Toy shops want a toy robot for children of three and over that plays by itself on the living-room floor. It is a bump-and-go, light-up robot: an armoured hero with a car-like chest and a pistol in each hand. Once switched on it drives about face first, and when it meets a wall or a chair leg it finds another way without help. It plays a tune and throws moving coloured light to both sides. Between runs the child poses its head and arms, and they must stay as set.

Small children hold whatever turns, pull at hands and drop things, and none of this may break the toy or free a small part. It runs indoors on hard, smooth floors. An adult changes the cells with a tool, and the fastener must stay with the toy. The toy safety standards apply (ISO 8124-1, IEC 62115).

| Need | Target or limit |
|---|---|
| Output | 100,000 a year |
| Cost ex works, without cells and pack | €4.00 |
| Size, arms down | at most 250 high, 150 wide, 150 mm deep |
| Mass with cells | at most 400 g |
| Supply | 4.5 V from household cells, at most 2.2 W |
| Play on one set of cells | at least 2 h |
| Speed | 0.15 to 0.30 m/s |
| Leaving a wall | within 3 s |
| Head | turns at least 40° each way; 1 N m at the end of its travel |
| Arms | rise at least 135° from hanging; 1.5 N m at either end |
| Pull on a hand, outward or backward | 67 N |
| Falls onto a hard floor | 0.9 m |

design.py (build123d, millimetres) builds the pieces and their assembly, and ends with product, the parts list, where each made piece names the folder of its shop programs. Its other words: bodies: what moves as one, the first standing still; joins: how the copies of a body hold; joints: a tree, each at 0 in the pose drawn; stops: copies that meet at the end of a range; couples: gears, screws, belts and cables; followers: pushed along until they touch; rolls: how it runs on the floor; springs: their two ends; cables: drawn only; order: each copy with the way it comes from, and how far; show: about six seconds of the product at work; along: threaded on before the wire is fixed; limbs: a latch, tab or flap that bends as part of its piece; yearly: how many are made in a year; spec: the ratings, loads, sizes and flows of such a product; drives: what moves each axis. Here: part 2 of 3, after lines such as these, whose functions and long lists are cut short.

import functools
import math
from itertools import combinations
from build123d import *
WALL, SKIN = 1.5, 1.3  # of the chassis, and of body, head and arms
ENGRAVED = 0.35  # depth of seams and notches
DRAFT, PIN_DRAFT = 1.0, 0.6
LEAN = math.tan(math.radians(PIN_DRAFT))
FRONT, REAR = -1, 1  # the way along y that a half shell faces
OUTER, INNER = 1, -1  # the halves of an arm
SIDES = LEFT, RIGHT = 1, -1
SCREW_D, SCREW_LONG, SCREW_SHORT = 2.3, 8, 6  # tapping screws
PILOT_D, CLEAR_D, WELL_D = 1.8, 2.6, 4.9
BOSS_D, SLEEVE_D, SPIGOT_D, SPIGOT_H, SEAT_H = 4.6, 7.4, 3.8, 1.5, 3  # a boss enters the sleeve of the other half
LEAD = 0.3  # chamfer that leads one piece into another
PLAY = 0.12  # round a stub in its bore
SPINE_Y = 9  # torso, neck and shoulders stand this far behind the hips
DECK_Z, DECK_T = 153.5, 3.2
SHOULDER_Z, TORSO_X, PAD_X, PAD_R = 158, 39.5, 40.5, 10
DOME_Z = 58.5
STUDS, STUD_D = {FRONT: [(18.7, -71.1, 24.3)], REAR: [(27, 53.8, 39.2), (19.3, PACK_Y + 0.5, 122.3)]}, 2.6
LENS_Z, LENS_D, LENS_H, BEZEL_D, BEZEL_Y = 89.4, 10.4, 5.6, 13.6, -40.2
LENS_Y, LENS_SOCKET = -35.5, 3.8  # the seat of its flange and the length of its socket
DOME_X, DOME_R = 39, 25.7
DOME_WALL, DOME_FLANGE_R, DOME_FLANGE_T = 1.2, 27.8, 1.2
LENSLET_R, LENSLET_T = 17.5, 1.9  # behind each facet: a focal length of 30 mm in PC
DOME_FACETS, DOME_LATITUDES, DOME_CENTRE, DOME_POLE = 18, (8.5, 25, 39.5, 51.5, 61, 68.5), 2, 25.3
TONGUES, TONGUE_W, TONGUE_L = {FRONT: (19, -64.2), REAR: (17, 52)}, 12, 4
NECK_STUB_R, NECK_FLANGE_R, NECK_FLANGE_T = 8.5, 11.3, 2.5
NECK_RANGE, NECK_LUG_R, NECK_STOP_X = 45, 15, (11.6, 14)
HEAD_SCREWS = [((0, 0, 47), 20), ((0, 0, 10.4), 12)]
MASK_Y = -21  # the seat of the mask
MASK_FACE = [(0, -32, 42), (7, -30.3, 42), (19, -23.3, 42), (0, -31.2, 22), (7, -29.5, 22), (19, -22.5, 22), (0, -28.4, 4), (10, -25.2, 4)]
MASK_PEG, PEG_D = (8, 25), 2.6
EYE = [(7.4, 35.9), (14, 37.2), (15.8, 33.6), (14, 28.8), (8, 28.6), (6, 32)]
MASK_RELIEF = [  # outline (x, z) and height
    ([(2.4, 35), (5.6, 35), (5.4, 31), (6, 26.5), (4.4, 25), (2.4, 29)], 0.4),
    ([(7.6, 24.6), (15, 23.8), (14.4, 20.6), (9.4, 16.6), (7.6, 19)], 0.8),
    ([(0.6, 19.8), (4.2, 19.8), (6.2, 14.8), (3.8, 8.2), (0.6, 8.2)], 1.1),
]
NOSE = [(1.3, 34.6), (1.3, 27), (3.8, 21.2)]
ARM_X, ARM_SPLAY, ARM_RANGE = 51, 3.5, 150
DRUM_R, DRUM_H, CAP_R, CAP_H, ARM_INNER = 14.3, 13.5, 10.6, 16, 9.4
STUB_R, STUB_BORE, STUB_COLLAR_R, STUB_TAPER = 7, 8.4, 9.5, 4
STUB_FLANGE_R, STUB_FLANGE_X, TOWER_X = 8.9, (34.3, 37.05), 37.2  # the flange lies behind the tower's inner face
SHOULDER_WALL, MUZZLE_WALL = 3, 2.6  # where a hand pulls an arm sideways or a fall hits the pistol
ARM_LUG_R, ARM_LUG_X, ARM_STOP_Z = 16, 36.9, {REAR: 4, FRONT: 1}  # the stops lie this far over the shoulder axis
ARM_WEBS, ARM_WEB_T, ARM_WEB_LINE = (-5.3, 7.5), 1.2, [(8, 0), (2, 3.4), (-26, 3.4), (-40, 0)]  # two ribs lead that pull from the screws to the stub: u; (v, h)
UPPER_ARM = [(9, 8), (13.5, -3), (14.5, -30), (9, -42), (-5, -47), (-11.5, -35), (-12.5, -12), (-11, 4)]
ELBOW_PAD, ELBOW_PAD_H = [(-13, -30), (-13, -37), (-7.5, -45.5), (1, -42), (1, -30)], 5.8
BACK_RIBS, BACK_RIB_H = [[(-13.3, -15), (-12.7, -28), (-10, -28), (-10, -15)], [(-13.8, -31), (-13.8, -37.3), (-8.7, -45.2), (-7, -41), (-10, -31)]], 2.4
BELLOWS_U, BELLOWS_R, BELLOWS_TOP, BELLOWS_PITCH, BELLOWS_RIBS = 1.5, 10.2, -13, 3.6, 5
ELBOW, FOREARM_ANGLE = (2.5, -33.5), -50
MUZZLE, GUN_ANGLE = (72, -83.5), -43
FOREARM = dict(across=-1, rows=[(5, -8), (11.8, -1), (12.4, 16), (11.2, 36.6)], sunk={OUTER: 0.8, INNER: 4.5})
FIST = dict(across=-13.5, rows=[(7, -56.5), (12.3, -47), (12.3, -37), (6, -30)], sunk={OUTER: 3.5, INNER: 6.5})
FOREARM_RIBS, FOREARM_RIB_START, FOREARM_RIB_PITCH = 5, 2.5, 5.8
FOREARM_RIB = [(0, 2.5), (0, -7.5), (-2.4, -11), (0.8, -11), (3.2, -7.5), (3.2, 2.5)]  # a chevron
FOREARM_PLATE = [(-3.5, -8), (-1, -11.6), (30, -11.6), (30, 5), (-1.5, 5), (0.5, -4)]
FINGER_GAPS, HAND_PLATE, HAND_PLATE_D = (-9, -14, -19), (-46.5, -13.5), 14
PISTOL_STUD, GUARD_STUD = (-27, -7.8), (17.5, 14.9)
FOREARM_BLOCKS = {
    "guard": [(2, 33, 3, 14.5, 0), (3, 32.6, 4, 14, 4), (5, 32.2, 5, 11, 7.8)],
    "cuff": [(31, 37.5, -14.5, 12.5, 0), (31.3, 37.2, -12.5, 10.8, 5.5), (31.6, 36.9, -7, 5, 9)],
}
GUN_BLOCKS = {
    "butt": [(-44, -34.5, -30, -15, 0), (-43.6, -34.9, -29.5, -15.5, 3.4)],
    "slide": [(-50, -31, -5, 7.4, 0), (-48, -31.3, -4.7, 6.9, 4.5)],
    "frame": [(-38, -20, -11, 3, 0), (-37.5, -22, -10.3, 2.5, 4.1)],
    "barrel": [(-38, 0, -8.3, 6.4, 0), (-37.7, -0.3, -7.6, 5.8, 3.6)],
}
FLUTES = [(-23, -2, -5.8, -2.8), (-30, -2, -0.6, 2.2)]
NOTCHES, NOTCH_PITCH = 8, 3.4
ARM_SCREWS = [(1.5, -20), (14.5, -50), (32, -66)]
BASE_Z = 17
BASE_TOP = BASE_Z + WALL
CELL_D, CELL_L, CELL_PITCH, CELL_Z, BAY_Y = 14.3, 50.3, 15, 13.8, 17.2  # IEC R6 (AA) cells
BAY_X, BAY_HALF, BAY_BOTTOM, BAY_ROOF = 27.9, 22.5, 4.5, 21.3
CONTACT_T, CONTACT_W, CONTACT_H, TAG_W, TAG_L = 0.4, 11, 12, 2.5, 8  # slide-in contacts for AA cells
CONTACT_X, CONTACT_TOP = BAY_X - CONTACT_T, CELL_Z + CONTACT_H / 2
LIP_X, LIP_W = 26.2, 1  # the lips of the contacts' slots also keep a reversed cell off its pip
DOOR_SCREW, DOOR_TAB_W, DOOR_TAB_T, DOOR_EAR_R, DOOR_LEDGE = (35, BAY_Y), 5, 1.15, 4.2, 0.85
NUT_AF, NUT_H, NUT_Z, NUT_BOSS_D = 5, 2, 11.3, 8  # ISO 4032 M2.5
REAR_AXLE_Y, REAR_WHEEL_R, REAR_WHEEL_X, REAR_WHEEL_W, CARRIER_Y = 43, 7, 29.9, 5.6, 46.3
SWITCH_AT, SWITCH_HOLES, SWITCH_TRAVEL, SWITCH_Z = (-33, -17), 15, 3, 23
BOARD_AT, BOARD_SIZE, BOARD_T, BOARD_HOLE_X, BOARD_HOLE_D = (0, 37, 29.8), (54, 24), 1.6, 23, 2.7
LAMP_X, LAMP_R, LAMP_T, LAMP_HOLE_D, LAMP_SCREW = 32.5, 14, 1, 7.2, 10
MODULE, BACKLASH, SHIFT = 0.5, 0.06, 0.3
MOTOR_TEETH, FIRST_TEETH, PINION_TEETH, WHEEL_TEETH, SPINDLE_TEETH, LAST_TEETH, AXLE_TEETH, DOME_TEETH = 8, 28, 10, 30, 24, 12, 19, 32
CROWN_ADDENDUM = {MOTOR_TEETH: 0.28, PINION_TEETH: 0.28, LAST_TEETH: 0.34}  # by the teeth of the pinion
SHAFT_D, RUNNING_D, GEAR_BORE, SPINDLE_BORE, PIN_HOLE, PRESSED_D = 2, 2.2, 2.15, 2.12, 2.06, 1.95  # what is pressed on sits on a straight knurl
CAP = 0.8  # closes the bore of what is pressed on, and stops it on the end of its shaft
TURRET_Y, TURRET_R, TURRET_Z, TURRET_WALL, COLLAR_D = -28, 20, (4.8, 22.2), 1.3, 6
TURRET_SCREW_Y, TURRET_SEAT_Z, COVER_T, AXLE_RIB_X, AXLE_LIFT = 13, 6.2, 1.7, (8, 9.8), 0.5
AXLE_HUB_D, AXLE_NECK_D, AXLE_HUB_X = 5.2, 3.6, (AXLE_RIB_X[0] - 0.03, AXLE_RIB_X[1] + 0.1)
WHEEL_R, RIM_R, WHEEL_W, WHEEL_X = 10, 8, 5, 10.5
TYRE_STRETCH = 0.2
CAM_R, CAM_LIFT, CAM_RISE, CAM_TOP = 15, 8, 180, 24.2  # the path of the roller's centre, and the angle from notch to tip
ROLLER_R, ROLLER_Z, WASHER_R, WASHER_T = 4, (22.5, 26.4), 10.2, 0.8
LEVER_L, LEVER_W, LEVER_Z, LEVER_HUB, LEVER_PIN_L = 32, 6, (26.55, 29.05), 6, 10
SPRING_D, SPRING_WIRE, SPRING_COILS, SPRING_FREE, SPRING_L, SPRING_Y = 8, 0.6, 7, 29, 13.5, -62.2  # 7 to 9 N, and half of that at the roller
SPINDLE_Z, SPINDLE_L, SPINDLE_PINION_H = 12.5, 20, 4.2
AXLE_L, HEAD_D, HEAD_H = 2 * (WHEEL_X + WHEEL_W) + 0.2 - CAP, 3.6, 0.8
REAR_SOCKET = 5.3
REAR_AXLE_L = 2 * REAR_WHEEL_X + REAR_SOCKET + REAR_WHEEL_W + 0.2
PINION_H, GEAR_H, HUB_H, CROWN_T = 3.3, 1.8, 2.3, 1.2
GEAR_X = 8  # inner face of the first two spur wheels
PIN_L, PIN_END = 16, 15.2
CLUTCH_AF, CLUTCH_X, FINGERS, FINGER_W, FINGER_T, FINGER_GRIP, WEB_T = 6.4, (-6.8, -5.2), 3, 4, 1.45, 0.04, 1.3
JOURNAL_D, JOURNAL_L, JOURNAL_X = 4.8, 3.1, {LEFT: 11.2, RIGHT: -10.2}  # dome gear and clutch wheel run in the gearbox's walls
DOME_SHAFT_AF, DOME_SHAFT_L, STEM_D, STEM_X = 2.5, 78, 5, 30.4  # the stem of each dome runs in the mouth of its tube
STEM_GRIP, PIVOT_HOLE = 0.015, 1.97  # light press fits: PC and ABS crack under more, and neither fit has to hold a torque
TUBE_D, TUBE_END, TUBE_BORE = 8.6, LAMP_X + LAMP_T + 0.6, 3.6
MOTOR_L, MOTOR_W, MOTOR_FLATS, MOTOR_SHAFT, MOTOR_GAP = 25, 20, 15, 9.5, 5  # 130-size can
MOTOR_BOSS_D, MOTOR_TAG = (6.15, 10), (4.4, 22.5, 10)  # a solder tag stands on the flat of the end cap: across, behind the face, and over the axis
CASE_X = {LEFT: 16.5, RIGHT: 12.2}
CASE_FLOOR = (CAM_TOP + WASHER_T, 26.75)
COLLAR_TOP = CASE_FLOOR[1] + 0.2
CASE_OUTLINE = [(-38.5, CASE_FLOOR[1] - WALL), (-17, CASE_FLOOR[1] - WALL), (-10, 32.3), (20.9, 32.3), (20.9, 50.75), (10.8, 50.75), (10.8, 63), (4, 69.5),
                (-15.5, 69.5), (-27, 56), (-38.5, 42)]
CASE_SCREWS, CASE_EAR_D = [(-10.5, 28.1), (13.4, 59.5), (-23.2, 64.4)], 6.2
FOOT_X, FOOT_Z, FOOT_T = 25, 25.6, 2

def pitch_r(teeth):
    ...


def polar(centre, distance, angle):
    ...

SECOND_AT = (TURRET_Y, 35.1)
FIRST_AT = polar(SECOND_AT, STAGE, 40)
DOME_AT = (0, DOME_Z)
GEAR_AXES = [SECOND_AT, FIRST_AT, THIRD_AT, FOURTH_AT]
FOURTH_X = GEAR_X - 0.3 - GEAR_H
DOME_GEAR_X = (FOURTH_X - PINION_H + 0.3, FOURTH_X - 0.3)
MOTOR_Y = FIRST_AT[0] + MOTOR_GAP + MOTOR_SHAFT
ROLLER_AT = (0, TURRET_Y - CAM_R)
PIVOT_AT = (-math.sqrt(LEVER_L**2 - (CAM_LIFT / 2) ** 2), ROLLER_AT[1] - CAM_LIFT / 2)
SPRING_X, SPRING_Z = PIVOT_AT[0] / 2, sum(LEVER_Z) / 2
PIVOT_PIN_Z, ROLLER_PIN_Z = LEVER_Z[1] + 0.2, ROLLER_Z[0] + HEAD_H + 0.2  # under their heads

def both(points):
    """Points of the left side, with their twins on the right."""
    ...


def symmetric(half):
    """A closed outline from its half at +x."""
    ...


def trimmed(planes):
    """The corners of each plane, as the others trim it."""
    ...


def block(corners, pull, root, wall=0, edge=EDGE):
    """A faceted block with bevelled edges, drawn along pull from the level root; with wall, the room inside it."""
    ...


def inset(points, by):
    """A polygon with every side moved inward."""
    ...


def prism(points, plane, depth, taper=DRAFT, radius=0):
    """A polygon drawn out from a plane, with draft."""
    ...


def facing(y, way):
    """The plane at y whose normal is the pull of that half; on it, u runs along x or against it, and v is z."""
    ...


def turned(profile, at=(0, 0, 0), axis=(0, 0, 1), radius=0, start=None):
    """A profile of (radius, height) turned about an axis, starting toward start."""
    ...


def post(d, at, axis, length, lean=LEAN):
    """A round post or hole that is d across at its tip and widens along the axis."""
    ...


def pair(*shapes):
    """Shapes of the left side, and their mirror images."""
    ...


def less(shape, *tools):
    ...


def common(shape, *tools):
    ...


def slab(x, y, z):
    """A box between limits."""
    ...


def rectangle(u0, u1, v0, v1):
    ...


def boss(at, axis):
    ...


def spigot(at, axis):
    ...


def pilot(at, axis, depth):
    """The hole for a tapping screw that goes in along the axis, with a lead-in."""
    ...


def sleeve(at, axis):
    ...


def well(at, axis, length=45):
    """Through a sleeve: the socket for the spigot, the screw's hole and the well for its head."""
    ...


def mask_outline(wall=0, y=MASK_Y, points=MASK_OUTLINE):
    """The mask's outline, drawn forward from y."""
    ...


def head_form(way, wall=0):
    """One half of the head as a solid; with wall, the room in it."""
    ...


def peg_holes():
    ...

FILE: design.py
def make_head_front():
    ahead, back = (0, FRONT, 0), Vector(0, SPIGOT_H, 0)
    with BuildPart() as head:
        add(head_form(FRONT))
        add([less(head_form(FRONT, SKIN), *(boss(Vector(at) + back, ahead) for at, _ in HEAD_SCREWS)), slab((-40, 40), (0, 20), (-20, 80))], mode=Mode.SUBTRACT)
        add([spigot(at, ahead) for at, _ in HEAD_SCREWS])
        add(peg_holes() + [pilot(Vector(at) + back, ahead, depth) for at, depth in HEAD_SCREWS], mode=Mode.SUBTRACT)
    return head.part


def neck_lug():
    """A roof-shaped lug on the flange. At each end of the head's turn one flank lies flat on a rib of the rear shell."""
    root, under = polar((0, 0), NECK_STOP_X[0], NECK_RANGE), -DECK_T - 0.55
    tip = polar(root, math.sqrt(NECK_LUG_R**2 - NECK_STOP_X[0] ** 2), NECK_RANGE + 90)
    return prism(symmetric([(NECK_FLANGE_R - 1, 1), root, tip]), Plane.XY.offset(under - NECK_FLANGE_T + 0.3), NECK_FLANGE_T - 0.3, 0)


def make_head_rear():
    back = (0, REAR, 0)
    with BuildPart() as head:
        add([head_form(REAR), neck_lug()])
        add([less(head_form(REAR, SKIN), *(sleeve(at, back) for at, _ in HEAD_SCREWS)), slab((-40, 40), (-20, 0), (-20, 80))], mode=Mode.SUBTRACT)
        add([well(at, back) for at, _ in HEAD_SCREWS], mode=Mode.SUBTRACT)
    return head.part


def mask_face(wall=0):
    return block(both(MASK_FACE), (0, FRONT, 0), -MASK_Y - 4, wall, 0)


def make_mask():
    ahead = facing(MASK_Y - 1, FRONT)
    with BuildPart() as mask:
        add(common(mask_outline(), mask_face()))
        for points, height in MASK_RELIEF:
            add(common(mask_face(-height), *pair(prism(points, ahead, 15, 0))))
        add(common(mask_face(-1.4), prism(symmetric(NOSE), ahead, 15, 0)))
        add(common(mask_face(-0.9), *pair(prism(inset(EYE, -1), ahead, 15, 0))))
        add(less(Compound(pair(prism(EYE, ahead, 15, 0))), mask_face(0.6)), mode=Mode.SUBTRACT)
        add(common(mask_outline(1.2, MASK_Y + 1), mask_face(WALL + 0.1)), mode=Mode.SUBTRACT)
        peg = [(0, -SKIN - 0.8), (PEG_D / 2 - 0.3, -SKIN - 0.8), (PEG_D / 2, -SKIN - 0.3), (PEG_D / 2, 0.5), (PEG_D / 2 + 0.3, 12), (0, 12)]
        pegs = [turned(peg, (x, MASK_Y, z), (0, FRONT, 0)) for x, z in both([MASK_PEG])]
        add(common(mask_face(0.9), *pegs))
    return mask.part


# ================================================================ arms
def along(origin, angle, points):
    """Points (along, across, ...) of a slanted limb, as (u, v, ...) of the arm."""
    return [(*polar(polar(origin, p[0], angle), p[1], angle + 90), *p[2:]) for p in points]


def limb(origin, angle, sizes, way, wall=0):
    """Half a round limb that lies along a slanted line."""
    sunk = sizes["sunk"][way]
    rows = [(math.hypot(half, sunk), place) for half, place in sizes["rows"]]
    side = inset([(0, rows[0][1] - 0.6), *rows, (0, rows[-1][1] + 0.6), *((-r, h) for r, h in reversed(rows))], wall)[:len(rows) + 2]
    at = (*along(origin, angle, [(0, sizes["across"])])[0], -way * sunk)
    return turned([(0, side[0][1]), *side[1:-1], (0, side[-1][1])], at, (*polar((0, 0), 1, angle), 0), 4.5 - wall, (0, 0, -way))


def shoulder_drum(way, wall=0):
    root = -3 - wall
    if way == INNER:
        return turned([(0, root), (DRUM_R - wall + 0.1, root), (DRUM_R - wall - 0.1, 2.8 - wall / 2),
                       (DRUM_R - 2.3 - wall, ARM_INNER - 0.4 - wall), (0, ARM_INNER - 0.3 - wall)], axis=(0, 0, -1))
    rim, cap = (DRUM_R - wall - 0.3, DRUM_H - wall), (CAP_R - wall - 0.3, DRUM_H - wall + 1)
    with BuildPart() as part:
        with BuildSketch(Plane.XZ) as side:
            with BuildLine():
                Polyline((1, CAP_H - wall), (0, CAP_H - wall), (0, root), (DRUM_R - wall + 0.1, root), rim, (cap[0] + 0.3, rim[1] + 0.2), cap)
                TangentArc((1, CAP_H - wall), cap, tangent=(1, 0))
            make_face()
            fillet(side.vertices().sort_by_distance((*rim, 0))[0], 2.2 - wall)
        revolve(axis=Axis.Z)
    return part.part


def bellows(wall=0):
    ribs = [(BELLOWS_R - 0.9 * (k % 2), BELLOWS_TOP - k * BELLOWS_PITCH / 2) for k in range(2 * BELLOWS_RIBS + 2)]
    if wall:
        ribs = [(BELLOWS_R - 0.7 - wall, v) for v in (BELLOWS_TOP, ribs[-1][1] + wall)]
    return turned([(0, -5), (ribs[0][0] - 1, -6), *ribs, (ribs[-1][0] - 1, ribs[-1][1] - 4), (0, ribs[-1][1] - 4.5)], (BELLOWS_U, 0, 0), (0, 1, 0), start=(0, 0, -1))


@functools.cache
def arm_form(way, wall=0):
    """The outer or inner half of the right arm as a solid; with wall, the room in it."""
    height, slope = (5.5, 3.5) if way == OUTER else (ARM_INNER, 2.2)
    blocks = [[(u, v, 0) for u, v in UPPER_ARM] + [(u, v, way * height) for u, v in inset(UPPER_ARM, slope)]]
    blocks.append([(u, v, 0) for u, v in ELBOW_PAD] + [(u, v, way * ELBOW_PAD_H) for u, v in inset(ELBOW_PAD, 1)])
    for origin, angle, table in ((ELBOW, FOREARM_ANGLE, FOREARM_BLOCKS), (MUZZLE, GUN_ANGLE, GUN_BLOCKS)):
        blocks += [along(origin, angle, [(a, b, way * h) for *sides, h in rows for a, b in rectangle(*sides)]) for rows in table.values()]
    rounds = [shoulder_drum(way, wall), limb(ELBOW, FOREARM_ANGLE, FOREARM, way, wall), limb(MUZZLE, GUN_ANGLE, FIST, way, wall)]
    with BuildPart() as form:
        add([block(corners, (0, 0, way), -2.5 - wall, wall, 0.8) for corners in blocks] + rounds + ([bellows(wall)] if way == OUTER else []))
    return form.part


def arm_shell(way, relief, inside, added, holes):
    """A hollow half of the right arm. Both halves have ribs on their back, studs, fingers, and the pistol's flutes, notches and muzzle."""
    seam = Plane((0, 0, 0), x_dir=(1, 0, 0), z_dir=(0, 0, way))
    strip = lambda sides, h0, h1, taper: prism([(u, way * v) for u, v in along(MUZZLE, GUN_ANGLE, rectangle(*sides))], seam.offset(h0), h1 - h0, taper)
    top, side = GUN_BLOCKS["barrel"][0][3], GUN_BLOCKS["barrel"][1][4]
    notches = [strip((-4.4 - k * NOTCH_PITCH, -3 - k * NOTCH_PITCH, top - ENGRAVED, top + 2), -1, 5, -7) for k in range(NOTCHES)]
    muzzle = turned([(0, -1), (2.3, -1), (2.2, 3.2), (0, 3.3)], (*along(MUZZLE, GUN_ANGLE, [(0, 1.5)])[0], -way * 0.2),
                    (*polar((0, 0), 1, GUN_ANGLE), 0), start=(0, 0, -way))
    fingers = less(Compound([strip((-43, -32, b - 0.5, b + 0.5), 4.8, 12, -4) for b in FINGER_GAPS]), limb(MUZZLE, GUN_ANGLE, FIST, way, ENGRAVED))
    ribs = [prism([(u, way * v) for u, v in points], seam.offset(-1), BACK_RIB_H + 1, 3) for points in BACK_RIBS]
    studs = [post(STUD_D, (*along(MUZZLE, GUN_ANGLE, [PISTOL_STUD])[0], way * (GUN_BLOCKS["frame"][1][4] + 0.7)), (0, 0, -way), 1.2, 0.3),
             post(STUD_D, (*along(ELBOW, FOREARM_ANGLE, [GUARD_STUD])[0], -way * 0.2), (*polar((0, 0), 1, FOREARM_ANGLE - 90), 0), 1.2, 0.3)]
    with BuildPart() as shell:
        add([arm_form(way), muzzle, *(strip(sides, side - 0.3, side + 0.8, 30) for sides in FLUTES), *ribs, *studs, *relief])
        add([*notches, fingers, less(arm_form(way, SKIN), strip((-MUZZLE_WALL, 1, -10, 8), -1, 5, -DRAFT), *inside), slab((-40, 110), (-110, 40), (0, -way * 40))], mode=Mode.SUBTRACT)
        add(added)
        add(holes, mode=Mode.SUBTRACT)
    return shell.part


@functools.cache
def make_right_outer_arm():
    out = (0, 0, OUTER)
    on_forearm = lambda points: prism(along(ELBOW, FOREARM_ANGLE, points), Plane.XY.offset(3), 12, 2)
    ribs = [on_forearm([(a + FOREARM_RIB_START + k * FOREARM_RIB_PITCH, b) for a, b in FOREARM_RIB]) for k in range(FOREARM_RIBS)]
    hand = post(HAND_PLATE_D, (*along(MUZZLE, GUN_ANGLE, [HAND_PLATE])[0], 12), (0, 0, -1), 9, 0.05)
    relief = [common(limb(ELBOW, FOREARM_ANGLE, FOREARM, OUTER, -0.6), on_forearm(FOREARM_PLATE)), common(limb(ELBOW, FOREARM_ANGLE, FOREARM, OUTER, -1.4), *ribs),
              common(limb(MUZZLE, GUN_ANGLE, FIST, OUTER, -0.6), hand)]
    return arm_shell(OUTER, relief, inside=[boss((u, v, -1), out) for u, v in ARM_SCREWS],
                     added=[spigot((u, v, 0), out) for u, v in ARM_SCREWS], holes=[pilot((u, v, -SPIGOT_H), out, SCREW_LONG - 0.4) for u, v in ARM_SCREWS])


def arm_place(side):
    """Where an arm hangs: splayed a little, so that the hand clears the hip."""
    out = (side * math.cos(math.radians(ARM_SPLAY)), 0, math.sin(math.radians(ARM_SPLAY)))
    return Plane((side * ARM_X, SPINE_Y, SHOULDER_Z), x_dir=(0, side, 0), z_dir=out).location


def stub_plane():
    """The true shoulder axis in the right arm: z runs outward from the middle of the body, x forward."""
    return Plane(arm_place(RIGHT).inverse() * Plane((0, SPINE_Y, SHOULDER_Z), x_dir=(0, -1, 0), z_dir=(-1, 0, 0)).location)


def shoulder_stub():
    """The flanged stub that the body halves trap, with the lug that runs between their stops. Both taper, to leave the mould aslant."""
    (x0, x1), r, collar = STUB_FLANGE_X, STUB_FLANGE_R, STUB_COLLAR_R
    rim = r - (x1 - x0) * math.tan(math.radians(STUB_TAPER))
    with BuildPart() as stub:
        with BuildSketch(Plane.XZ) as side:
            Polygon((0, x0), (rim, x0), (r, x1 - 0.05), (STUB_R, x1), (STUB_R, PAD_X + 0.1), (collar, PAD_X + 0.15), (collar + 0.2, PAD_X + 3), (0, PAD_X + 3), align=None)
            fillet(side.vertices().filter_by(lambda v: abs(v.X - STUB_R) < 0.01), 2 * LEAD)
        revolve(axis=Axis.Z)
        with BuildSketch(Plane.XY.offset(ARM_LUG_X)):
            flanks = [polar(polar((0, 0), reach, angle), ARM_STOP_Z[way], angle - way * 90)
                      for angle, way, reaches in ((180, REAR, (4, 20)), (360 - ARM_RANGE, FRONT, (20, 4))) for reach in reaches]
            Polygon(*flanks, align=None)
            Circle(ARM_LUG_R, mode=Mode.INTERSECT)
        extrude(amount=x0 - ARM_LUG_X, taper=STUB_TAPER)
    return stub_plane().location * stub.part


def stub_bore():
    return post(STUB_BORE, (0, 0.8, STUB_FLANGE_X[0] - ARM_X - 1), (0, 0, 1), 12)


def arm_webs():
    """They stand on the inner wall, and reach across the seam into the outer half."""
    (top, _), (foot, _) = ARM_WEB_LINE[0], ARM_WEB_LINE[-1]
    side = prism([*ARM_WEB_LINE, (foot, -ARM_INNER), (top, -ARM_INNER)], Plane.YZ.offset(-20), 40, 0)
    walls = [upright(rectangle(u - ARM_WEB_T / 2, u + ARM_WEB_T / 2, foot, top), 4, -ARM_INNER, -PIN_DRAFT) for u in ARM_WEBS]
    return less(common(side, *walls), less(slab((-20, 20), (-50, 20), (-20, 0)), arm_form(INNER, SKIN / 2)))


@functools.cache
def make_right_inner_arm():
    inward = (0, 0, INNER)
    teeth = [Rot(0, 0, a) * block([(r, b, h) for r, h in ((DRUM_R - 0.3, -5.4), (DRUM_R - 2.4, -6)) for b in (-1, 1)], inward, 2, edge=0) for a in range(0, 181, 20)]
    root = post(2 * DRUM_R - 6, (0, 0, SHOULDER_WALL + 0.3 - ARM_INNER), inward, 3, 2)
    return arm_shell(INNER, relief=teeth, inside=[root, *(sleeve((u, v, 0), inward) for u, v in ARM_SCREWS)], added=[shoulder_stub(), arm_webs()],
                     holes=[stub_bore(), *(well((u, v, 0), inward, 12) for u, v in ARM_SCREWS)])


def make_left_outer_arm():
    with BuildPart() as arm:
        add(make_right_outer_arm())
        mirror(about=Plane.YZ, mode=Mode.REPLACE)
    return arm.part


def make_left_inner_arm():
    with BuildPart() as arm:
        add(make_right_inner_arm())
        mirror(about=Plane.YZ, mode=Mode.REPLACE)
    return arm.part


# ================================================================ domes and lens
def hexagon(across_flats, z0, z1, turn=30):
    """A flat looks along x, or with no turn a corner."""
    with BuildPart() as bar:
        with BuildSketch(Plane.XY.offset(z0)):
            RegularPolygon(across_flats / 2, 6, major_radius=False, rotation=turn)
        extrude(amount=z1 - z0)
    return bar.part


def lead_in(d, z, way=1):
    """A countersink on a hole of that diameter, which opens at z and runs on that way."""
    return turned([(0, z - way * 0.1), (d / 2 + LEAD + 0.1, z - way * 0.1), (d / 2 - LEAD, z + way * 2 * LEAD), (0, z + way * 2 * LEAD)])


def stem_core():
    """The hollow of a dome's stem, from the pole down to the floor of its socket."""
    return post(2.6, (0, 0, DOME_SHAFT_L / 2 - DOME_X + WALL), (0, 0, 1), DOME_CENTRE + DOME_POLE + 1)


def make_dome():
    """A honeycomb of facets on a hemisphere, each above the lowest ring with a convex lenslet behind it that throws the lamps as spots. Its stem bottoms on the end of the shaft."""
    rings = [[(*polar((0, 0), math.cos(math.radians(lat)), (k + ring / 2) * 360 / DOME_FACETS), math.sin(math.radians(lat))) for k in range(DOME_FACETS)]
             for ring, lat in enumerate(DOME_LATITUDES)]
    top, end, floor, inner = DOME_CENTRE + DOME_POLE, STEM_X - DOME_X, DOME_SHAFT_L / 2 - DOME_X, DOME_R - DOME_WALL
    planes = [(n, DOME_R + DOME_CENTRE * n[2]) for ring in rings for n in ring] + [((0, 0, 1), top), ((0, 0, -1), -DOME_FLANGE_T / 2)]
    # Lenslets in the lowest ring would hold the core, so it stays plain
    lenslets = [Plane(Vector(0, 0, DOME_CENTRE) + Vector(n) * (DOME_R - LENSLET_T + LENSLET_R), x_dir=n, z_dir=(-n[1], n[0], 0)).location * Solid.make_sphere(LENSLET_R)
                for ring in rings[1:] for n in ring]
    with BuildPart() as room:
        with BuildSketch(Plane.XZ):
            with BuildLine():
                Polyline((0, DOME_CENTRE + inner), (0, -1), (inner + 0.1, -1), (inner, DOME_CENTRE))
                RadiusArc((inner, DOME_CENTRE), (0, DOME_CENTRE + inner), -inner)
            make_face()
        revolve(axis=Axis.Z)
        for lenslet in lenslets:
            add(lenslet, mode=Mode.SUBTRACT)
    with BuildPart() as dome:
        add(Solid(Shell([Face(Wire.make_polygon(ring)) for ring in trimmed(planes)])))
        Cylinder(DOME_FLANGE_R, DOME_FLANGE_T, align=(Align.CENTER, Align.CENTER, Align.MIN))
        add(room.part, mode=Mode.SUBTRACT)
        add(turned([(0, end), (STEM_D / 2 - LEAD, end), (STEM_D / 2, end + LEAD), (STEM_D / 2 + (top - end) * LEAN, top - 0.4), (0, top - 0.4)]))
        add(turned([(2.2, top - 0.3), (4.2, top - 0.3), (3.8, top + 0.6), (2.6, top + 0.6)]))
        add([hexagon(DOME_SHAFT_AF - STEM_GRIP, end, floor), lead_in(DOME_SHAFT_AF + 0.2, end), stem_core()], mode=Mode.SUBTRACT)
    return dome.part


def make_lens():
    """The belt's lens, with a socket for a 5 mm LED."""
    r = LENS_D / 2
    with BuildPart() as lens:
        with BuildSketch(Plane.XZ):
            with BuildLine():
                Polyline((r - 2.2, LENS_H - 0.9), (r - 1.6, LENS_H - 0.3), (r - 0.7, LENS_H - 0.3), (r - 0.06, LENS_H - 1), (r, 0), (r + 1.1, 0), (r + 1.1, -1.2),
                         (3.8, -1.2), (3.75, -LENS_SOCKET), (2.6, -LENS_SOCKET), (2.53, 2.8), (1.2, LENS_H - 1.6), (0, LENS_H - 1.6), (0, LENS_H))
                TangentArc((0, LENS_H), (r - 2.2, LENS_H - 0.9), tangent=(1, 0))
            make_face()
        revolve(axis=Axis.Z)
    return lens.part


# ================================================================ gears: module 0.5, 20 degrees; a tooth of each spur gear points along x
def shift_of(teeth):
    return SHIFT if teeth <= LAST_TEETH else -SHIFT


def tip_r(teeth):
    return pitch_r(teeth) + MODULE * (shift_of(teeth) + (0.85 if teeth <= LAST_TEETH else 1))


def half_tooth(teeth, r):
    """Half the angle that an involute tooth spans at the radius r."""
    involute, pressure = lambda a: math.tan(a) - a, math.radians(20)
    thickness = MODULE * (math.pi / 2 + 2 * shift_of(teeth) * math.tan(pressure)) - BACKLASH
    return thickness / 2 / pitch_r(teeth) + involute(pressure) - involute(math.acos(min(pitch_r(teeth) * math.cos(pressure) / r, 1)))


def spur(teeth, z, height):
    root, tip = pitch_r(teeth) + MODULE * (shift_of(teeth) - 1.2), tip_r(teeth)
    low = max(root + 0.1, pitch_r(teeth) * math.cos(math.radians(20)))
    with BuildPart() as gear:
        with BuildSketch(Plane.XY.offset(z)):
            with BuildLine():
                for k in range(teeth):
                    at = lambda r, side, k=k: polar((0, 0), r, k * 360 / teeth + side * math.degrees(half_tooth(teeth, r)))
                    for side in SIDES:
                        ThreePointArc(*(at(r, side) for r in (low, (low + tip) / 2, tip)))
                    Line(at(tip, -1), at(tip, 1))
                    Polyline(at(low, 1), at(root, 1), at(root, -1, k + 1), at(low, -1, k + 1))
            make_face()
        extrude(amount=height)
    return gear.part


def crown_depth(pinion):
    """From the pinion's axis to the face of the crown gear's disc."""
    return tip_r(pinion) + 0.15


def crown(teeth, pinion):
    """A face gear: its disc lies under z = 0, and the pinion's axis crosses at crown_depth. A gap lies along x."""
    inner, outer, depth = pitch_r(teeth) - 0.2, pitch_r(teeth) + 0.75, crown_depth(pinion)
    sections = []
    for r in (inner, outer):
        rolling = r * pinion / teeth
        flank = math.tan(math.acos(min(pitch_r(teeth) * math.cos(math.radians(20)) / r, 0.97)))
        width = lambda z: math.pi * r / teeth - rolling * half_tooth(pinion, rolling) + (depth - z - rolling) * flank - BACKLASH
        top = min(depth - pitch_r(pinion) + CROWN_ADDENDUM[pinion], (width(0) - 0.11) / flank)
        sections.append(Wire.make_polygon([(r, -width(-0.1), -0.1), (r, width(-0.1), -0.1), (r, width(top), top), (r, -width(top), top)]))
    tooth = Solid.make_loft(sections, ruled=True)
    with BuildPart() as gear:
        Cylinder(outer + 0.1, CROWN_T, align=(Align.CENTER, Align.CENTER, Align.MAX))
        with PolarLocations(0, teeth, 180 / teeth):
            add(tooth)
    return gear.part


def bore(d, z0, z1):
    """A cored hole with a lead-in at each end."""
    r = d / 2
    return turned([(0, z0 - 0.1), (r + 0.25, z0 - 0.1), (r, z0 + 0.2), (r, z1 - 0.2), (r + 0.25, z1 + 0.1), (0, z1 + 0.1)])


def socket(mouth, floor, d=PRESSED_D):
    """A blind bore with a lead-in, for a knurled shaft that is pressed in to its floor."""
    r, way = d / 2, math.copysign(1, floor - mouth)
    return turned([(0, mouth - way * 0.1), (r + 0.25, mouth - way * 0.1), (r, mouth + way * 0.2), (r, floor), (0, floor)])


def make_pinion(teeth, height):
    """The end of its shaft lies on z = 0."""
    with BuildPart() as gear:
        add(spur(teeth, -CAP, CAP + height))
        add(socket(height, 0), mode=Mode.SUBTRACT)
    return gear.part


def make_motor_pinion():
    return make_pinion(MOTOR_TEETH, MOTOR_GAP)


def make_spindle_pinion():
    return make_pinion(LAST_TEETH, SPINDLE_PINION_H)


def make_first_gear():
    """Crown gear for the motor's pinion, with a long pinion on its back."""
    end = crown_depth(MOTOR_TEETH) - GEAR_X - GEAR_H - 0.4
    with BuildPart() as gear:
        add(crown(FIRST_TEETH, MOTOR_TEETH))
        add(spur(PINION_TEETH, end, -end - CROWN_T))
        add(post(4, (0, 0, 1), (0, 0, -1), 1.2))
        add(bore(GEAR_BORE, end, 1), mode=Mode.SUBTRACT)
    return gear.part


def make_compound_gear():
    with BuildPart() as gear:
        add([spur(WHEEL_TEETH, 0, GEAR_H), spur(PINION_TEETH, -PINION_H, PINION_H)])
        add(post(3.8, (0, 0, GEAR_H + HUB_H), (0, 0, -1), HUB_H))
        add(bore(GEAR_BORE, -PINION_H, GEAR_H + HUB_H), mode=Mode.SUBTRACT)
    return gear.part


def make_spindle_crown():
    """Its hub stands on the turret's collar, which sets its mesh. Its skirt lies over the gearbox's floor, so that the turret hangs on it when the toy is lifted."""
    foot, end = (z - SECOND_AT[1] + crown_depth(PINION_TEETH) for z in (COLLAR_TOP, SPINDLE_Z + SPINDLE_L))
    with BuildPart() as gear:
        add(crown(SPINDLE_TEETH, PINION_TEETH))
        add([post(12.4, (0, 0, foot), (0, 0, 1), -foot - 0.5), post(4, (0, 0, end + CAP), (0, 0, -1), end + CAP)])
        add([turned([(2.4, foot - 0.1), (5.1, foot - 0.1), (5, -CROWN_T), (2.5, -CROWN_T)]), socket(foot, end)], mode=Mode.SUBTRACT)
    return gear.part


def make_axle_crown():
    """Its neck runs in the turret's rib. The drive wheel pushes it home along the knurl."""
    shoulder, end = (crown_depth(LAST_TEETH) - x for x in AXLE_HUB_X)
    with BuildPart() as gear:
        add(crown(AXLE_TEETH, LAST_TEETH))
        add([post(AXLE_HUB_D, (0, 0, shoulder), (0, 0, 1), -shoulder - 0.5), post(AXLE_NECK_D, (0, 0, end), (0, 0, 1), shoulder - end, 0)])
        add(bore(PRESSED_D, end, 0), mode=Mode.SUBTRACT)
    return gear.part


def journal(end, root):
    """A hub with a chamfered end, which runs in the gearbox."""
    r, way = JOURNAL_D / 2, math.copysign(1, root - end)
    return turned([(0, end), (r - 0.2, end), (r, end + way * 0.2), (r + abs(root - end) * LEAN, root), (0, root)])


def make_dome_gear():
    """It is loose on the shaft, and drives by its three fingers. Its z is the toy's x."""
    (low, high), web = DOME_GEAR_X, DOME_GEAR_X[1] - WEB_T
    inner = CLUTCH_AF / 2 - FINGER_GRIP - (web - sum(CLUTCH_X) / 2) * LEAN
    with BuildPart() as gear:
        add([spur(DOME_TEETH, low, high - low), journal(JOURNAL_X[LEFT], high)])
        add([post(12, (0, 0, web), (0, 0, -1), 2, 0.1), bore(1.2 * DOME_SHAFT_AF, web, JOURNAL_X[LEFT])], mode=Mode.SUBTRACT)
        with PolarLocations(0, FINGERS):
            add(upright(rectangle(inner, inner + FINGER_T, -FINGER_W / 2, FINGER_W / 2), web, CLUTCH_X[0]))
    return gear.part


def make_clutch_wheel():
    """A hexagon for the fingers, keyed on the shaft, with a hollow nose that keeps the dome gear in its place and leads the shaft in. Its z is the toy's x."""
    nose, floor, r = DOME_GEAR_X[1] - WEB_T - 0.1, CLUTCH_X[1], 0.6 * DOME_SHAFT_AF
    funnel = turned([(0, floor - 0.5), (r - 0.4, floor - 0.5), (r, floor), (r + (nose - floor) * LEAN, nose - 0.2), (r + LEAD, nose + 0.1), (0, nose + 0.1)])
    with BuildPart() as wheel:
        add(hexagon(CLUTCH_AF, *CLUTCH_X))
        chamfer(wheel.edges().group_by(Axis.Z)[-1], LEAD)
        add([journal(JOURNAL_X[RIGHT], CLUTCH_X[0]), journal(nose, CLUTCH_X[1])])
        add([hexagon(DOME_SHAFT_AF + 0.1, JOURNAL_X[RIGHT], floor), funnel], mode=Mode.SUBTRACT)
    return wheel.part


# ================================================================ shafts and wheels
def shaft_profile(length, head=0):
    r = SHAFT_D / 2
    foot = [(0, -HEAD_H), (head / 2 - 0.25, -HEAD_H), (head / 2, 0.25 - HEAD_H), (head / 2, 0), (r, 0)] if head else [(0, 0), (r - 0.2, 0), (r, 0.3)]
    return foot + [(r, length - 0.3), (r - 0.2, length), (0, length)]


def shaft(length, head=0):
    """Steel wire with chamfered ends; a head keeps a free wheel on."""
    with BuildPart() as part:
        with BuildSketch(Plane.XZ):
            Polygon(*shaft_profile(length, head), align=None)
        revolve(axis=Axis.Z)
    return part.part


def make_spindle():
    return shaft(SPINDLE_L)


def make_drive_axle():
    return shaft(AXLE_L, HEAD_D)


def make_rear_axle():
    return shaft(REAR_AXLE_L, HEAD_D)


def make_lever_pin():
    return shaft(LEVER_PIN_L, HEAD_D)


def make_gear_pin():
    return shaft(PIN_L)  # ISO 2338 dowel


def make_dome_shaft():
    return hexagon(DOME_SHAFT_AF, -DOME_SHAFT_L / 2, DOME_SHAFT_L / 2, 0)


def wheel(hole):
    """A cored wheel with a ridge that holds the tyre."""
    mid, web, hub, nose = WHEEL_W / 2, 0.7, AXLE_HUB_D / 2, AXLE_HUB_X[1] - WHEEL_X
    half = [(0, nose), (hub - 0.1, nose), (hub, mid - web), (RIM_R - 1.3, mid - web), (RIM_R - 1.2, 0), (RIM_R, 0), (RIM_R, mid - 0.8), (RIM_R + 0.4, mid - 0.4)]
    with BuildPart() as part:
        with BuildSketch(Plane.XZ):
            Polygon(*half, *((r, min(WHEEL_W - z, WHEEL_W)) for r, z in reversed(half)), align=None)
        revolve(axis=Axis.Z)
        add(hole, mode=Mode.SUBTRACT)
    return part.part


def make_drive_wheel():
    return wheel(socket(AXLE_HUB_X[1] - WHEEL_X, WHEEL_W - CAP))


def make_free_wheel():
    return wheel(bore(RUNNING_D, AXLE_HUB_X[1] - WHEEL_X, WHEEL_W))

def make_tyre():
    """Moulded a little small, and stretched over the wheel's ridge."""
    with BuildPart() as tyre:
        add(turned(rectangle(0, WHEEL_R, 0, WHEEL_W), radius=0.8))
        mid, seat = WHEEL_W / 2, RIM_R - TYRE_STRETCH
        half = [(0, -1), (seat, -1), (seat, mid - 0.8), (seat + 0.4, mid - 0.4)]
        add(turned(half + [(r, WHEEL_W - z) for r, z in reversed(half)]), mode=Mode.SUBTRACT)
    return tyre.part


def rear_wheel(hub, hole):
    r, w = REAR_WHEEL_R, REAR_WHEEL_W
    with BuildPart() as part:
        with BuildSketch(Plane.XZ) as side:
            Polygon((0, 0), (2.2, 0), (2.3, 3), (r, 3), (r, w), (r - 1.4, w), (r - 1.6, w - 0.8), (2.6, w - 0.8), (2.4, hub), (0, hub), align=None)
            fillet(side.vertices().group_by(Axis.X)[-1], 0.7)
        revolve(axis=Axis.Z)
        add(hole, mode=Mode.SUBTRACT)
    return part.part


def make_rear_wheel():
    return rear_wheel(REAR_WHEEL_W + 1, socket(0, REAR_SOCKET))


def make_free_rear_wheel():
    """It runs loose under the axle's head, so that neither rear wheel skids when the toy swings round."""
    return rear_wheel(REAR_WHEEL_W, bore(RUNNING_D, 0, REAR_WHEEL_W))


# ================================================================ turret (origin: its axis, on the floor)
def upright(points, z0, z1, taper=PIN_DRAFT):
    """A wall that stands on z0 and thins toward z1."""
    flip = math.copysign(1, z1 - z0)
    return prism([(x, flip * y) for x, y in points], Plane((0, 0, z0), x_dir=(1, 0, 0), z_dir=(0, 0, flip)), abs(z1 - z0), taper)


def heart(wall, z0, z1):
    """The cam, with its notch ahead; with wall, the room in it. Each flank lifts the roller evenly."""
    def flank(turn):
        rise = CAM_LIFT / (CAM_RISE if turn < CAM_RISE else CAM_RISE - 360)
        r = CAM_R + CAM_LIFT + rise * (turn - CAM_RISE)
        return polar(polar((0, 0), r, turn - 90), -ROLLER_R - wall, turn - 90 - math.degrees(math.atan(math.degrees(rise) / r)))

    with BuildPart() as cam:
        with BuildSketch(Plane.XY.offset(z0)):
            with BuildLine():
                up = Spline([flank(k * (CAM_RISE - 5) / 16) for k in range(17)])
                down = Spline([flank(360 - k * (355 - CAM_RISE) / 16) for k in range(17)])
                Spline(up @ 1, down @ 1, tangents=(up % 1, -(down % 1)))
                RadiusArc(down @ 0, up @ 0, ROLLER_R / 2 + wall)
            make_face()
        extrude(amount=z1 - z0)
    return cam.part


def turret_room(wall=TURRET_WALL):
    low, top = TURRET_Z
    cup = turned([(0, low - 1), (TURRET_R - wall, low - 1), (TURRET_R - wall - 0.2, top - wall), (0, top - wall)])
    return cup.fuse(heart(wall, top - wall, CAM_TOP - wall))


AXLE_SLOTS = {LEFT: (AXLE_NECK_D + 0.2, 0), RIGHT: (RUNNING_D, AXLE_LIFT)}  # width, and lift of the axle


def make_turret():
    """A cup with the cam on its top, which carries the drive axle in two slotted ribs. One slot is deeper, so that its wheel can lift."""
    (low, top), r = TURRET_Z, COLLAR_D / 2
    ribs = [upright(inset(rectangle(side * AXLE_RIB_X[0], side * AXLE_RIB_X[1], -7, 7), (WHEEL_R - CAM_TOP) * LEAN), CAM_TOP, WHEEL_R - width / 2)
            for side, (width, _) in AXLE_SLOTS.items()]
    screws = [(0, side * TURRET_SCREW_Y, TURRET_SEAT_Z + WALL) for side in SIDES]
    tie = slab((-2, 2), (TURRET_SCREW_Y, TURRET_R), (top - TURRET_WALL, CAM_TOP))
    hub = SPINDLE_Z + SPINDLE_PINION_H + 0.3
    with BuildPart() as turret:
        add([turned([(0, low), (TURRET_R, low), (TURRET_R - 0.2, top), (0, top)]), heart(0, top, CAM_TOP)])
        add(turned([(0, CAM_TOP), (r, CAM_TOP), (r, COLLAR_TOP - 0.2), (r - 0.2, COLLAR_TOP), (0, COLLAR_TOP)]))
        add(less(turret_room(), *ribs, tie, post(4.8, (0, 0, hub), (0, 0, 1), 8), *(post(BOSS_D, at, (0, 0, 1), 18) for at in screws)), mode=Mode.SUBTRACT)
        add([pilot(at, (0, 0, 1), 12) for at in screws] + [bore(SPINDLE_BORE, hub, COLLAR_TOP)], mode=Mode.SUBTRACT)
        for side, (width, lift) in AXLE_SLOTS.items():
            with BuildSketch(Plane.YZ.offset(side * sum(AXLE_RIB_X) / 2)):
                with Locations((0, WHEEL_R + lift - 2)):
                    SlotCenterToCenter(4, width, rotation=90)
            extrude(amount=1.5, both=True, mode=Mode.SUBTRACT)
    return turret.part


def crown_pocket():
    face = crown_depth(LAST_TEETH)
    return slab((face - 1.6, face + CROWN_T + 0.5), (-3.2, 3.2), (TURRET_Z[0] - 0.7, TURRET_Z[0]))


def make_turret_cover():
    """Its two pillars close the axle's slots, and a pocket clears the crown gear."""
    top, r = TURRET_Z[0], TURRET_R - TURRET_WALL - 0.15
    with BuildPart() as cover:
        add(turned([(0, top - COVER_T), (TURRET_R - 1, top - COVER_T), (TURRET_R, top - 0.7), (TURRET_R, top), (0, top)]))
        add(common(turned([(r - 1.1, top), (r, top), (r, top + 1), (r - 0.3, top + 1.4), (r - 1.1, top + 1.4)]), slab((-9, 9), (-30, 30), (0, 10))))
        add([upright(rectangle(side * AXLE_RIB_X[0], side * AXLE_RIB_X[1], -3, 3), top, WHEEL_R - width / 2 - 0.02) for side, (width, _) in AXLE_SLOTS.items()])
        for side in SIDES:
            at = (0, side * TURRET_SCREW_Y)
            add(post(SLEEVE_D, (*at, TURRET_SEAT_Z + WALL), (0, 0, -1), TURRET_SEAT_Z + WALL - top))
            add([post(WELL_D, (*at, TURRET_SEAT_Z), (0, 0, -1), 4), post(CLEAR_D, (*at, 0), (0, 0, 1), 10, 0)], mode=Mode.SUBTRACT)
        add([*pair(slab((WHEEL_X - 0.6, WHEEL_X + WHEEL_W + 0.8), (-9.6, 9.6), (0, top + 1))), crown_pocket()], mode=Mode.SUBTRACT)
    return cover.part


def make_thrust_washer():
    with BuildPart() as washer:
        with BuildSketch():
            Circle(WASHER_R)
            Circle(COLLAR_D / 2 + 0.15, mode=Mode.SUBTRACT)
        extrude(amount=WASHER_T)
    return washer.part


def spring_tongue(y, way):
    """A flat tongue that enters one end of the cam's spring."""
    plan = [(SPRING_X + x, y + way * reach) for x, reach in symmetric([(3, -0.5), (3, 1.5), (2, 2.5)])]
    return prism(plan, Plane.XY.offset(LEVER_Z[0]), LEVER_Z[1] - LEVER_Z[0], 0)


def make_cam_lever():
    """It swings on a pin in the base and carries the roller under its end. It is drawn where it lies in the toy."""
    (low, high), face, half = LEVER_Z, SPRING_Y + SPRING_L, SPRING_D / 2 + 0.3
    pad, end = rectangle(SPRING_X - half, SPRING_X + half, face, face + WALL), ROLLER_PIN_Z + LEVER_PIN_L
    with BuildPart() as lever:
        with BuildSketch(Plane.XY.offset(low)):
            SlotArc(Line(PIVOT_AT, ROLLER_AT, mode=Mode.PRIVATE), LEVER_W)
        extrude(amount=high - low)
        add([upright(pad, low, SPRING_Z + way * half) for way in (1, -1)] + [spring_tongue(face, FRONT)])
        add([post(BOSS_D, (*PIVOT_AT, high - LEVER_HUB), (0, 0, 1), LEVER_HUB - 1), post(BOSS_D, (*ROLLER_AT, end + CAP), (0, 0, -1), end + CAP - high)])
        add([Pos(PIVOT_AT) * bore(GEAR_BORE, high - LEVER_HUB, high), Pos(ROLLER_AT) * socket(low, end)], mode=Mode.SUBTRACT)
    return lever.part


def make_cam_roller():
    """The head of its pin lies sunk in its underside."""
    low, high = ROLLER_Z
    with BuildPart() as roller:
        add(post(2 * ROLLER_R, (0, 0, low), (0, 0, 1), high - low))
        add([post(HEAD_D + 0.4, (0, 0, ROLLER_PIN_Z), (0, 0, -1), 2), bore(GEAR_BORE, ROLLER_PIN_Z, high)], mode=Mode.SUBTRACT)
    return roller.part


def make_cam_spring():
    with BuildPart() as spring:
        with BuildSketch():
            Circle(SPRING_D / 2)
            Circle(SPRING_D / 2 - SPRING_WIRE, mode=Mode.SUBTRACT)
        extrude(amount=SPRING_L)
    return spring.part


# ================================================================ gearbox, split at x = 0
def across(points, side, x0, x1, taper=PIN_DRAFT):
    """An outline (y, z) drawn out sideways from x0 to x1."""
    return prism([(side * y, z) for y, z in points], Plane((side * x0, 0, 0), x_dir=(0, side, 0), z_dir=(side, 0, 0)), x1 - x0, taper)


def case_room(side, wall=WALL):
    return across(inset(CASE_OUTLINE, wall), side, -0.5, CASE_X[side] - wall)


def case_bores(side):
    """Half bores for the turret's collar and the motor's two bosses, and a window over the motor's tags."""
    motor, start, (front, rear) = (0, MOTOR_Y, FIRST_AT[1]), (-side, 0, 0), (d / 2 + 0.04 for d in MOTOR_BOSS_D)
    x, y, z = Vector(motor) + Vector(MOTOR_TAG)
    return [turned(rectangle(0, COLLAR_D / 2 + PLAY, CASE_FLOOR[0] - 1, CASE_FLOOR[1] + 0.5), (0, TURRET_Y, 0), start=start),
            turned(rectangle(0, front, -2.5, 0.5), motor, (0, 1, 0), start=start), turned(rectangle(0, rear, MOTOR_L - 0.5, MOTOR_L + 3), motor, (0, 1, 0), start=start),
            across(rectangle(y - 2.4, y + 2.4, z - 4, z + 1), side, -0.5, x + 2.6)]


def lamp_posts(side):
    """Where the lamp board sits: on the tube round the dome shaft, and on a screw post under it."""
    return (side * LAMP_X, *DOME_AT), (side * LAMP_X, 0, DOME_Z - LAMP_SCREW)


def shaft_way(side):
    """Through a seat and its tube: the bearing of a journal, room for the shaft, and the bearing of a dome's stem."""
    end, hub, stem, tube = abs(JOURNAL_X[side]) + 0.15, JOURNAL_D / 2 + 0.1, STEM_D / 2 + 0.13, TUBE_BORE / 2
    face, floor = end - 0.15 - JOURNAL_L, STEM_X - 0.15
    return turned([(0, face - 0.1), (hub + LEAD, face - 0.1), (hub + 0.03, face + 0.2), (hub, end), (tube + (floor - end) * LEAN, end), (tube, floor), (stem, floor),
                   (stem + 0.04, TUBE_END - 0.2), (stem + LEAD, TUBE_END + 0.1), (0, TUBE_END + 0.1)], (0, *DOME_AT), (side, 0, 0))


def case_half(side):
    out, wall, depth = Vector(side, 0, 0), CASE_X[side] - WALL, CASE_X[side]
    tube, lamp_post = lamp_posts(side)
    if side == LEFT:  # the first gear's seat keeps its crown in mesh
        faces = [x + GEAR_H + HUB_H + 0.15 for x in (GEAR_X, GEAR_X - HUB_H + 0.3, GEAR_X, FOURTH_X)]
    else:
        faces = [GEAR_X - PINION_H - 0.15, crown_depth(MOTOR_TEETH) - 1.15, GEAR_X - PINION_H - 0.15, FOURTH_X - PINION_H - 0.15]
    reach, low = WASHER_R - 0.4, CASE_FLOOR[0]
    sole = [slab((0, side * x), (TURRET_Y - y, TURRET_Y + y), (low, low + 1)) for x, y in ((2, reach), (reach, 1.5))]
    bulkhead = across(rectangle(MOTOR_Y - 1.4, MOTOR_Y - 0.25, 30, FIRST_AT[1] + 5.5), side, -1, depth, -PIN_DRAFT)
    seats = [post(3.8, (x, *at), out, wall - side * x + 0.5) for at, x in zip(GEAR_AXES, faces)]
    seats[0] = less(seats[0], across(rectangle(TURRET_Y - 3, TURRET_Y + 3, SECOND_AT[1] - 3, SECOND_AT[1] - 0.45), RIGHT, -5, 20))  # clears the spindle's crown
    hub = JOURNAL_X[side] - side * JOURNAL_L
    seats.append(post(JOURNAL_D + 2.4, (hub, *DOME_AT), out, wall - side * hub + 0.5))
    with BuildPart() as case:
        add(across(CASE_OUTLINE, side, 0, depth))
        ear = SCREW_LONG if side == LEFT else SEAT_H
        add([post(CASE_EAR_D, (side * ear, *at), -out, ear) for at in CASE_SCREWS])
        add(sole)  # a cross, which stands on the thrust washer
        add(across(inset(rectangle(TURRET_Y - 5, TURRET_Y + 5, FOOT_Z, FOOT_Z + FOOT_T), (depth - 1 - FOOT_X) * LEAN), side, depth - 1, FOOT_X + 3.5))
        add([across(rectangle(TURRET_Y + y - 0.7, TURRET_Y + y + 0.7, FOOT_Z + 1, FOOT_Z + 7), side, depth - 1, FOOT_X - 1) for y in (-3.9, 3.9)])
        add([post(TUBE_D, tube, -out, LAMP_X - depth + 0.5), post(LAMP_HOLE_D - 0.2, (side * TUBE_END, *DOME_AT), -out, LAMP_T + 1),
             post(BOSS_D, lamp_post, -out, LAMP_X - depth + 0.5)])
        add(less(case_room(side), bulkhead), mode=Mode.SUBTRACT)
        add(seats)
        add([post(PIN_HOLE, (PIN_END + 0.1 if side == LEFT else PIN_END - PIN_L - 0.1, *at), -out, abs(x - PIN_END + PIN_L * (side == RIGHT)) + 0.3)
             for at, x in zip(GEAR_AXES, faces)], mode=Mode.SUBTRACT)
        add([shaft_way(side), pilot(lamp_post, -out, SCREW_SHORT),
             post(2.2, Vector(lamp_post) - out * SCREW_SHORT, -out, LAMP_X - SCREW_SHORT - wall + 0.5)], mode=Mode.SUBTRACT)
        with BuildSketch(Plane.XY.offset(FOOT_Z - 1)):
            with Locations((side * (FOOT_X + 3), TURRET_Y)):
                SlotCenterToCenter(6, CLEAR_D)
        extrude(amount=FOOT_T + 2, mode=Mode.SUBTRACT)
        add(case_bores(side), mode=Mode.SUBTRACT)
    return case.part


def make_gearbox_left():
    with BuildPart() as case:
        add(case_half(LEFT))
        add([spigot((0, *at), (1, 0, 0)) for at in CASE_SCREWS])
        add([pilot((-SPIGOT_H, *at), (1, 0, 0), SCREW_LONG + 2) for at in CASE_SCREWS], mode=Mode.SUBTRACT)
    return case.part


def seat_cores(d):
    """Blind holes from outside that hollow the long seats of the gear pins."""
    return [post(d, (PIN_END - PIN_L - 1.6, *at), (-1, 0, 0), CASE_X[RIGHT]) for at in GEAR_AXES if at != SECOND_AT]


def make_gearbox_right():
    with BuildPart() as case:
        add(case_half(RIGHT))
        add([well((0, *at), (-1, 0, 0), SEAT_H + 0.1) for at in CASE_SCREWS] + seat_cores(1.7), mode=Mode.SUBTRACT)
    return case.part


# ================================================================ base and battery bay
CELL_Y = [BAY_Y + k * CELL_PITCH for k in (-1, 0, 1)]
DIVIDER_Y = [BAY_Y + k * CELL_PITCH / 2 for k in (-1, 1)]
PLUS_AT, MINUS_AT, BRIDGES_AT = (RIGHT, CELL_Y[0]), (LEFT, CELL_Y[2]), [(LEFT, DIVIDER_Y[0]), (RIGHT, DIVIDER_Y[1])]  # the end of the bay, and y
SWITCH_SCREWS = [(SWITCH_AT[0], SWITCH_AT[1] + side * SWITCH_HOLES / 2, SWITCH_Z) for side in SIDES]
BOARD_SCREWS = [(side * BOARD_HOLE_X, BOARD_AT[1], BOARD_AT[2]) for side in SIDES]
FOOT_SCREWS = [(side * FOOT_X, TURRET_Y, FOOT_Z) for side in SIDES]
DOOR_TOP = BAY_BOTTOM + WALL


def bay_rooms(grow=0):
    """The bay, which opens downward, and the hollow of the axle's carrier, which opens upward."""
    ease = (BAY_ROOF - BAY_BOTTOM + 1) * LEAN
    bay = upright(inset(rectangle(-BAY_X, BAY_X, BAY_Y - BAY_HALF, BAY_Y + BAY_HALF), -ease - grow), BAY_BOTTOM - 1, BAY_ROOF + grow)
    carrier = upright(inset(rectangle(-BAY_X, BAY_X, BAY_Y + BAY_HALF + WALL, CARRIER_Y - 1.2), -grow), BASE_TOP + 0.5, BAY_BOTTOM + 1.2 - grow)
    return bay, carrier


def side_holes():
    """For the rear axle, and for the door's two tabs. The slots flare outward, so that the door swings open without wedging."""
    axle = post(RUNNING_D, (BAY_X - 0.6, REAR_AXLE_Y, REAR_WHEEL_R), (1, 0, 0), 12)
    low, high = DOOR_TOP - 0.15, DOOR_TOP + DOOR_TAB_T + 0.3
    flared = [(0.3 - BAY_X, low), (0.3 - BAY_X, high), (-0.4 - BAY_X, high), (-2.4 - BAY_X, high + 1.2), (-11 - BAY_X, high + 1.3), (-11 - BAY_X, low - 0.1)]
    return pair(axle) + [prism(flared, facing(y + DOOR_TAB_W / 2 + 0.2, FRONT), DOOR_TAB_W + 0.4, 0) for y in DIVIDER_Y]


def end_walls():
    """The ends of the bay are thickened, with a T-slot for each contact, which narrows until it grips the contact's edges."""
    slots = []
    for (side, y), cells in ((PLUS_AT, 1), (MINUS_AT, 1), *((place, 2) for place in BRIDGES_AT)):
        half = (CONTACT_W + (cells - 1) * CELL_PITCH) / 2 - 0.04
        section = symmetric([(half - LIP_W, LIP_X - 1), (half - LIP_W, CONTACT_X - 0.05), (half, CONTACT_X - 0.05), (half, BAY_X + 2)])
        slots.append(upright([(side * x, y + v) for v, x in section], CONTACT_TOP, BAY_BOTTOM, -PIN_DRAFT))
    wall = upright(rectangle(LIP_X, BAY_X + 1, BAY_Y - BAY_HALF - 1, BAY_Y + BAY_HALF + 1), BAY_ROOF + 0.5, CONTACT_TOP - CONTACT_H)
    return [less(end, *slots) for end in pair(wall)]


def base_tongue(way):
    """The left tongue lies on the plate and reaches over a notch, which the pocket's lower lip enters."""
    (x, y), half = TONGUES[way], TONGUE_W / 2
    plan = symmetric([(half, -2.5), (half, TONGUE_L - 1), (half - 1, TONGUE_L)])
    return prism([(x + u, y + way * v) for u, v in plan], Plane.XY.offset(BASE_TOP), WALL, 0)


def tongue_notch(way):
    (x, y), half = TONGUES[way], TONGUE_W / 2 + SKIN + 0.5
    return slab((x - half, x + half), (y - way * 0.1, y + way * 10), (BASE_Z - 1, BASE_TOP))


def spring_seat():
    """A wall for the cam's spring, with a cheek on each side."""
    half, top = SPRING_D / 2 + 0.4, SPRING_Z + SPRING_D / 2 + 0.3
    plan = symmetric([(half + 1.3, -WALL), (half + 1.3, 6), (half, 6), (half, 0)])
    slope = prism([(SPRING_Y + 1, top + 0.1), (SPRING_Y + 7, BASE_TOP + 2), (SPRING_Y + 7, top + 0.1)], Plane.YZ.offset(SPRING_X - 10), 20, 0)
    wall = upright(inset([(SPRING_X + u, SPRING_Y + v) for u, v in plan], (BASE_TOP - SPRING_Z) * LEAN), BASE_TOP, top)
    return [less(wall, slope), spring_tongue(SPRING_Y, REAR)]


def spring_window():
    """The core comes through here to make the underside of the spring's tongue."""
    return upright(rectangle(SPRING_X - 3.2, SPRING_X + 3.2, SPRING_Y - 0.1, SPRING_Y + 2.7), LEVER_Z[0], BASE_Z - 1, -PIN_DRAFT)


def nut_pocket():
    """The door's nut is pressed down to its floor from inside the toy."""
    with BuildPart() as pocket:
        add(hexagon(NUT_AF - 0.04, NUT_Z, NUT_Z + NUT_H))
        extrude(pocket.faces().sort_by(Axis.Z)[-1], amount=BASE_TOP + 1 - NUT_Z - NUT_H, taper=-2 * DRAFT)
    return Pos(DOOR_SCREW) * pocket.part
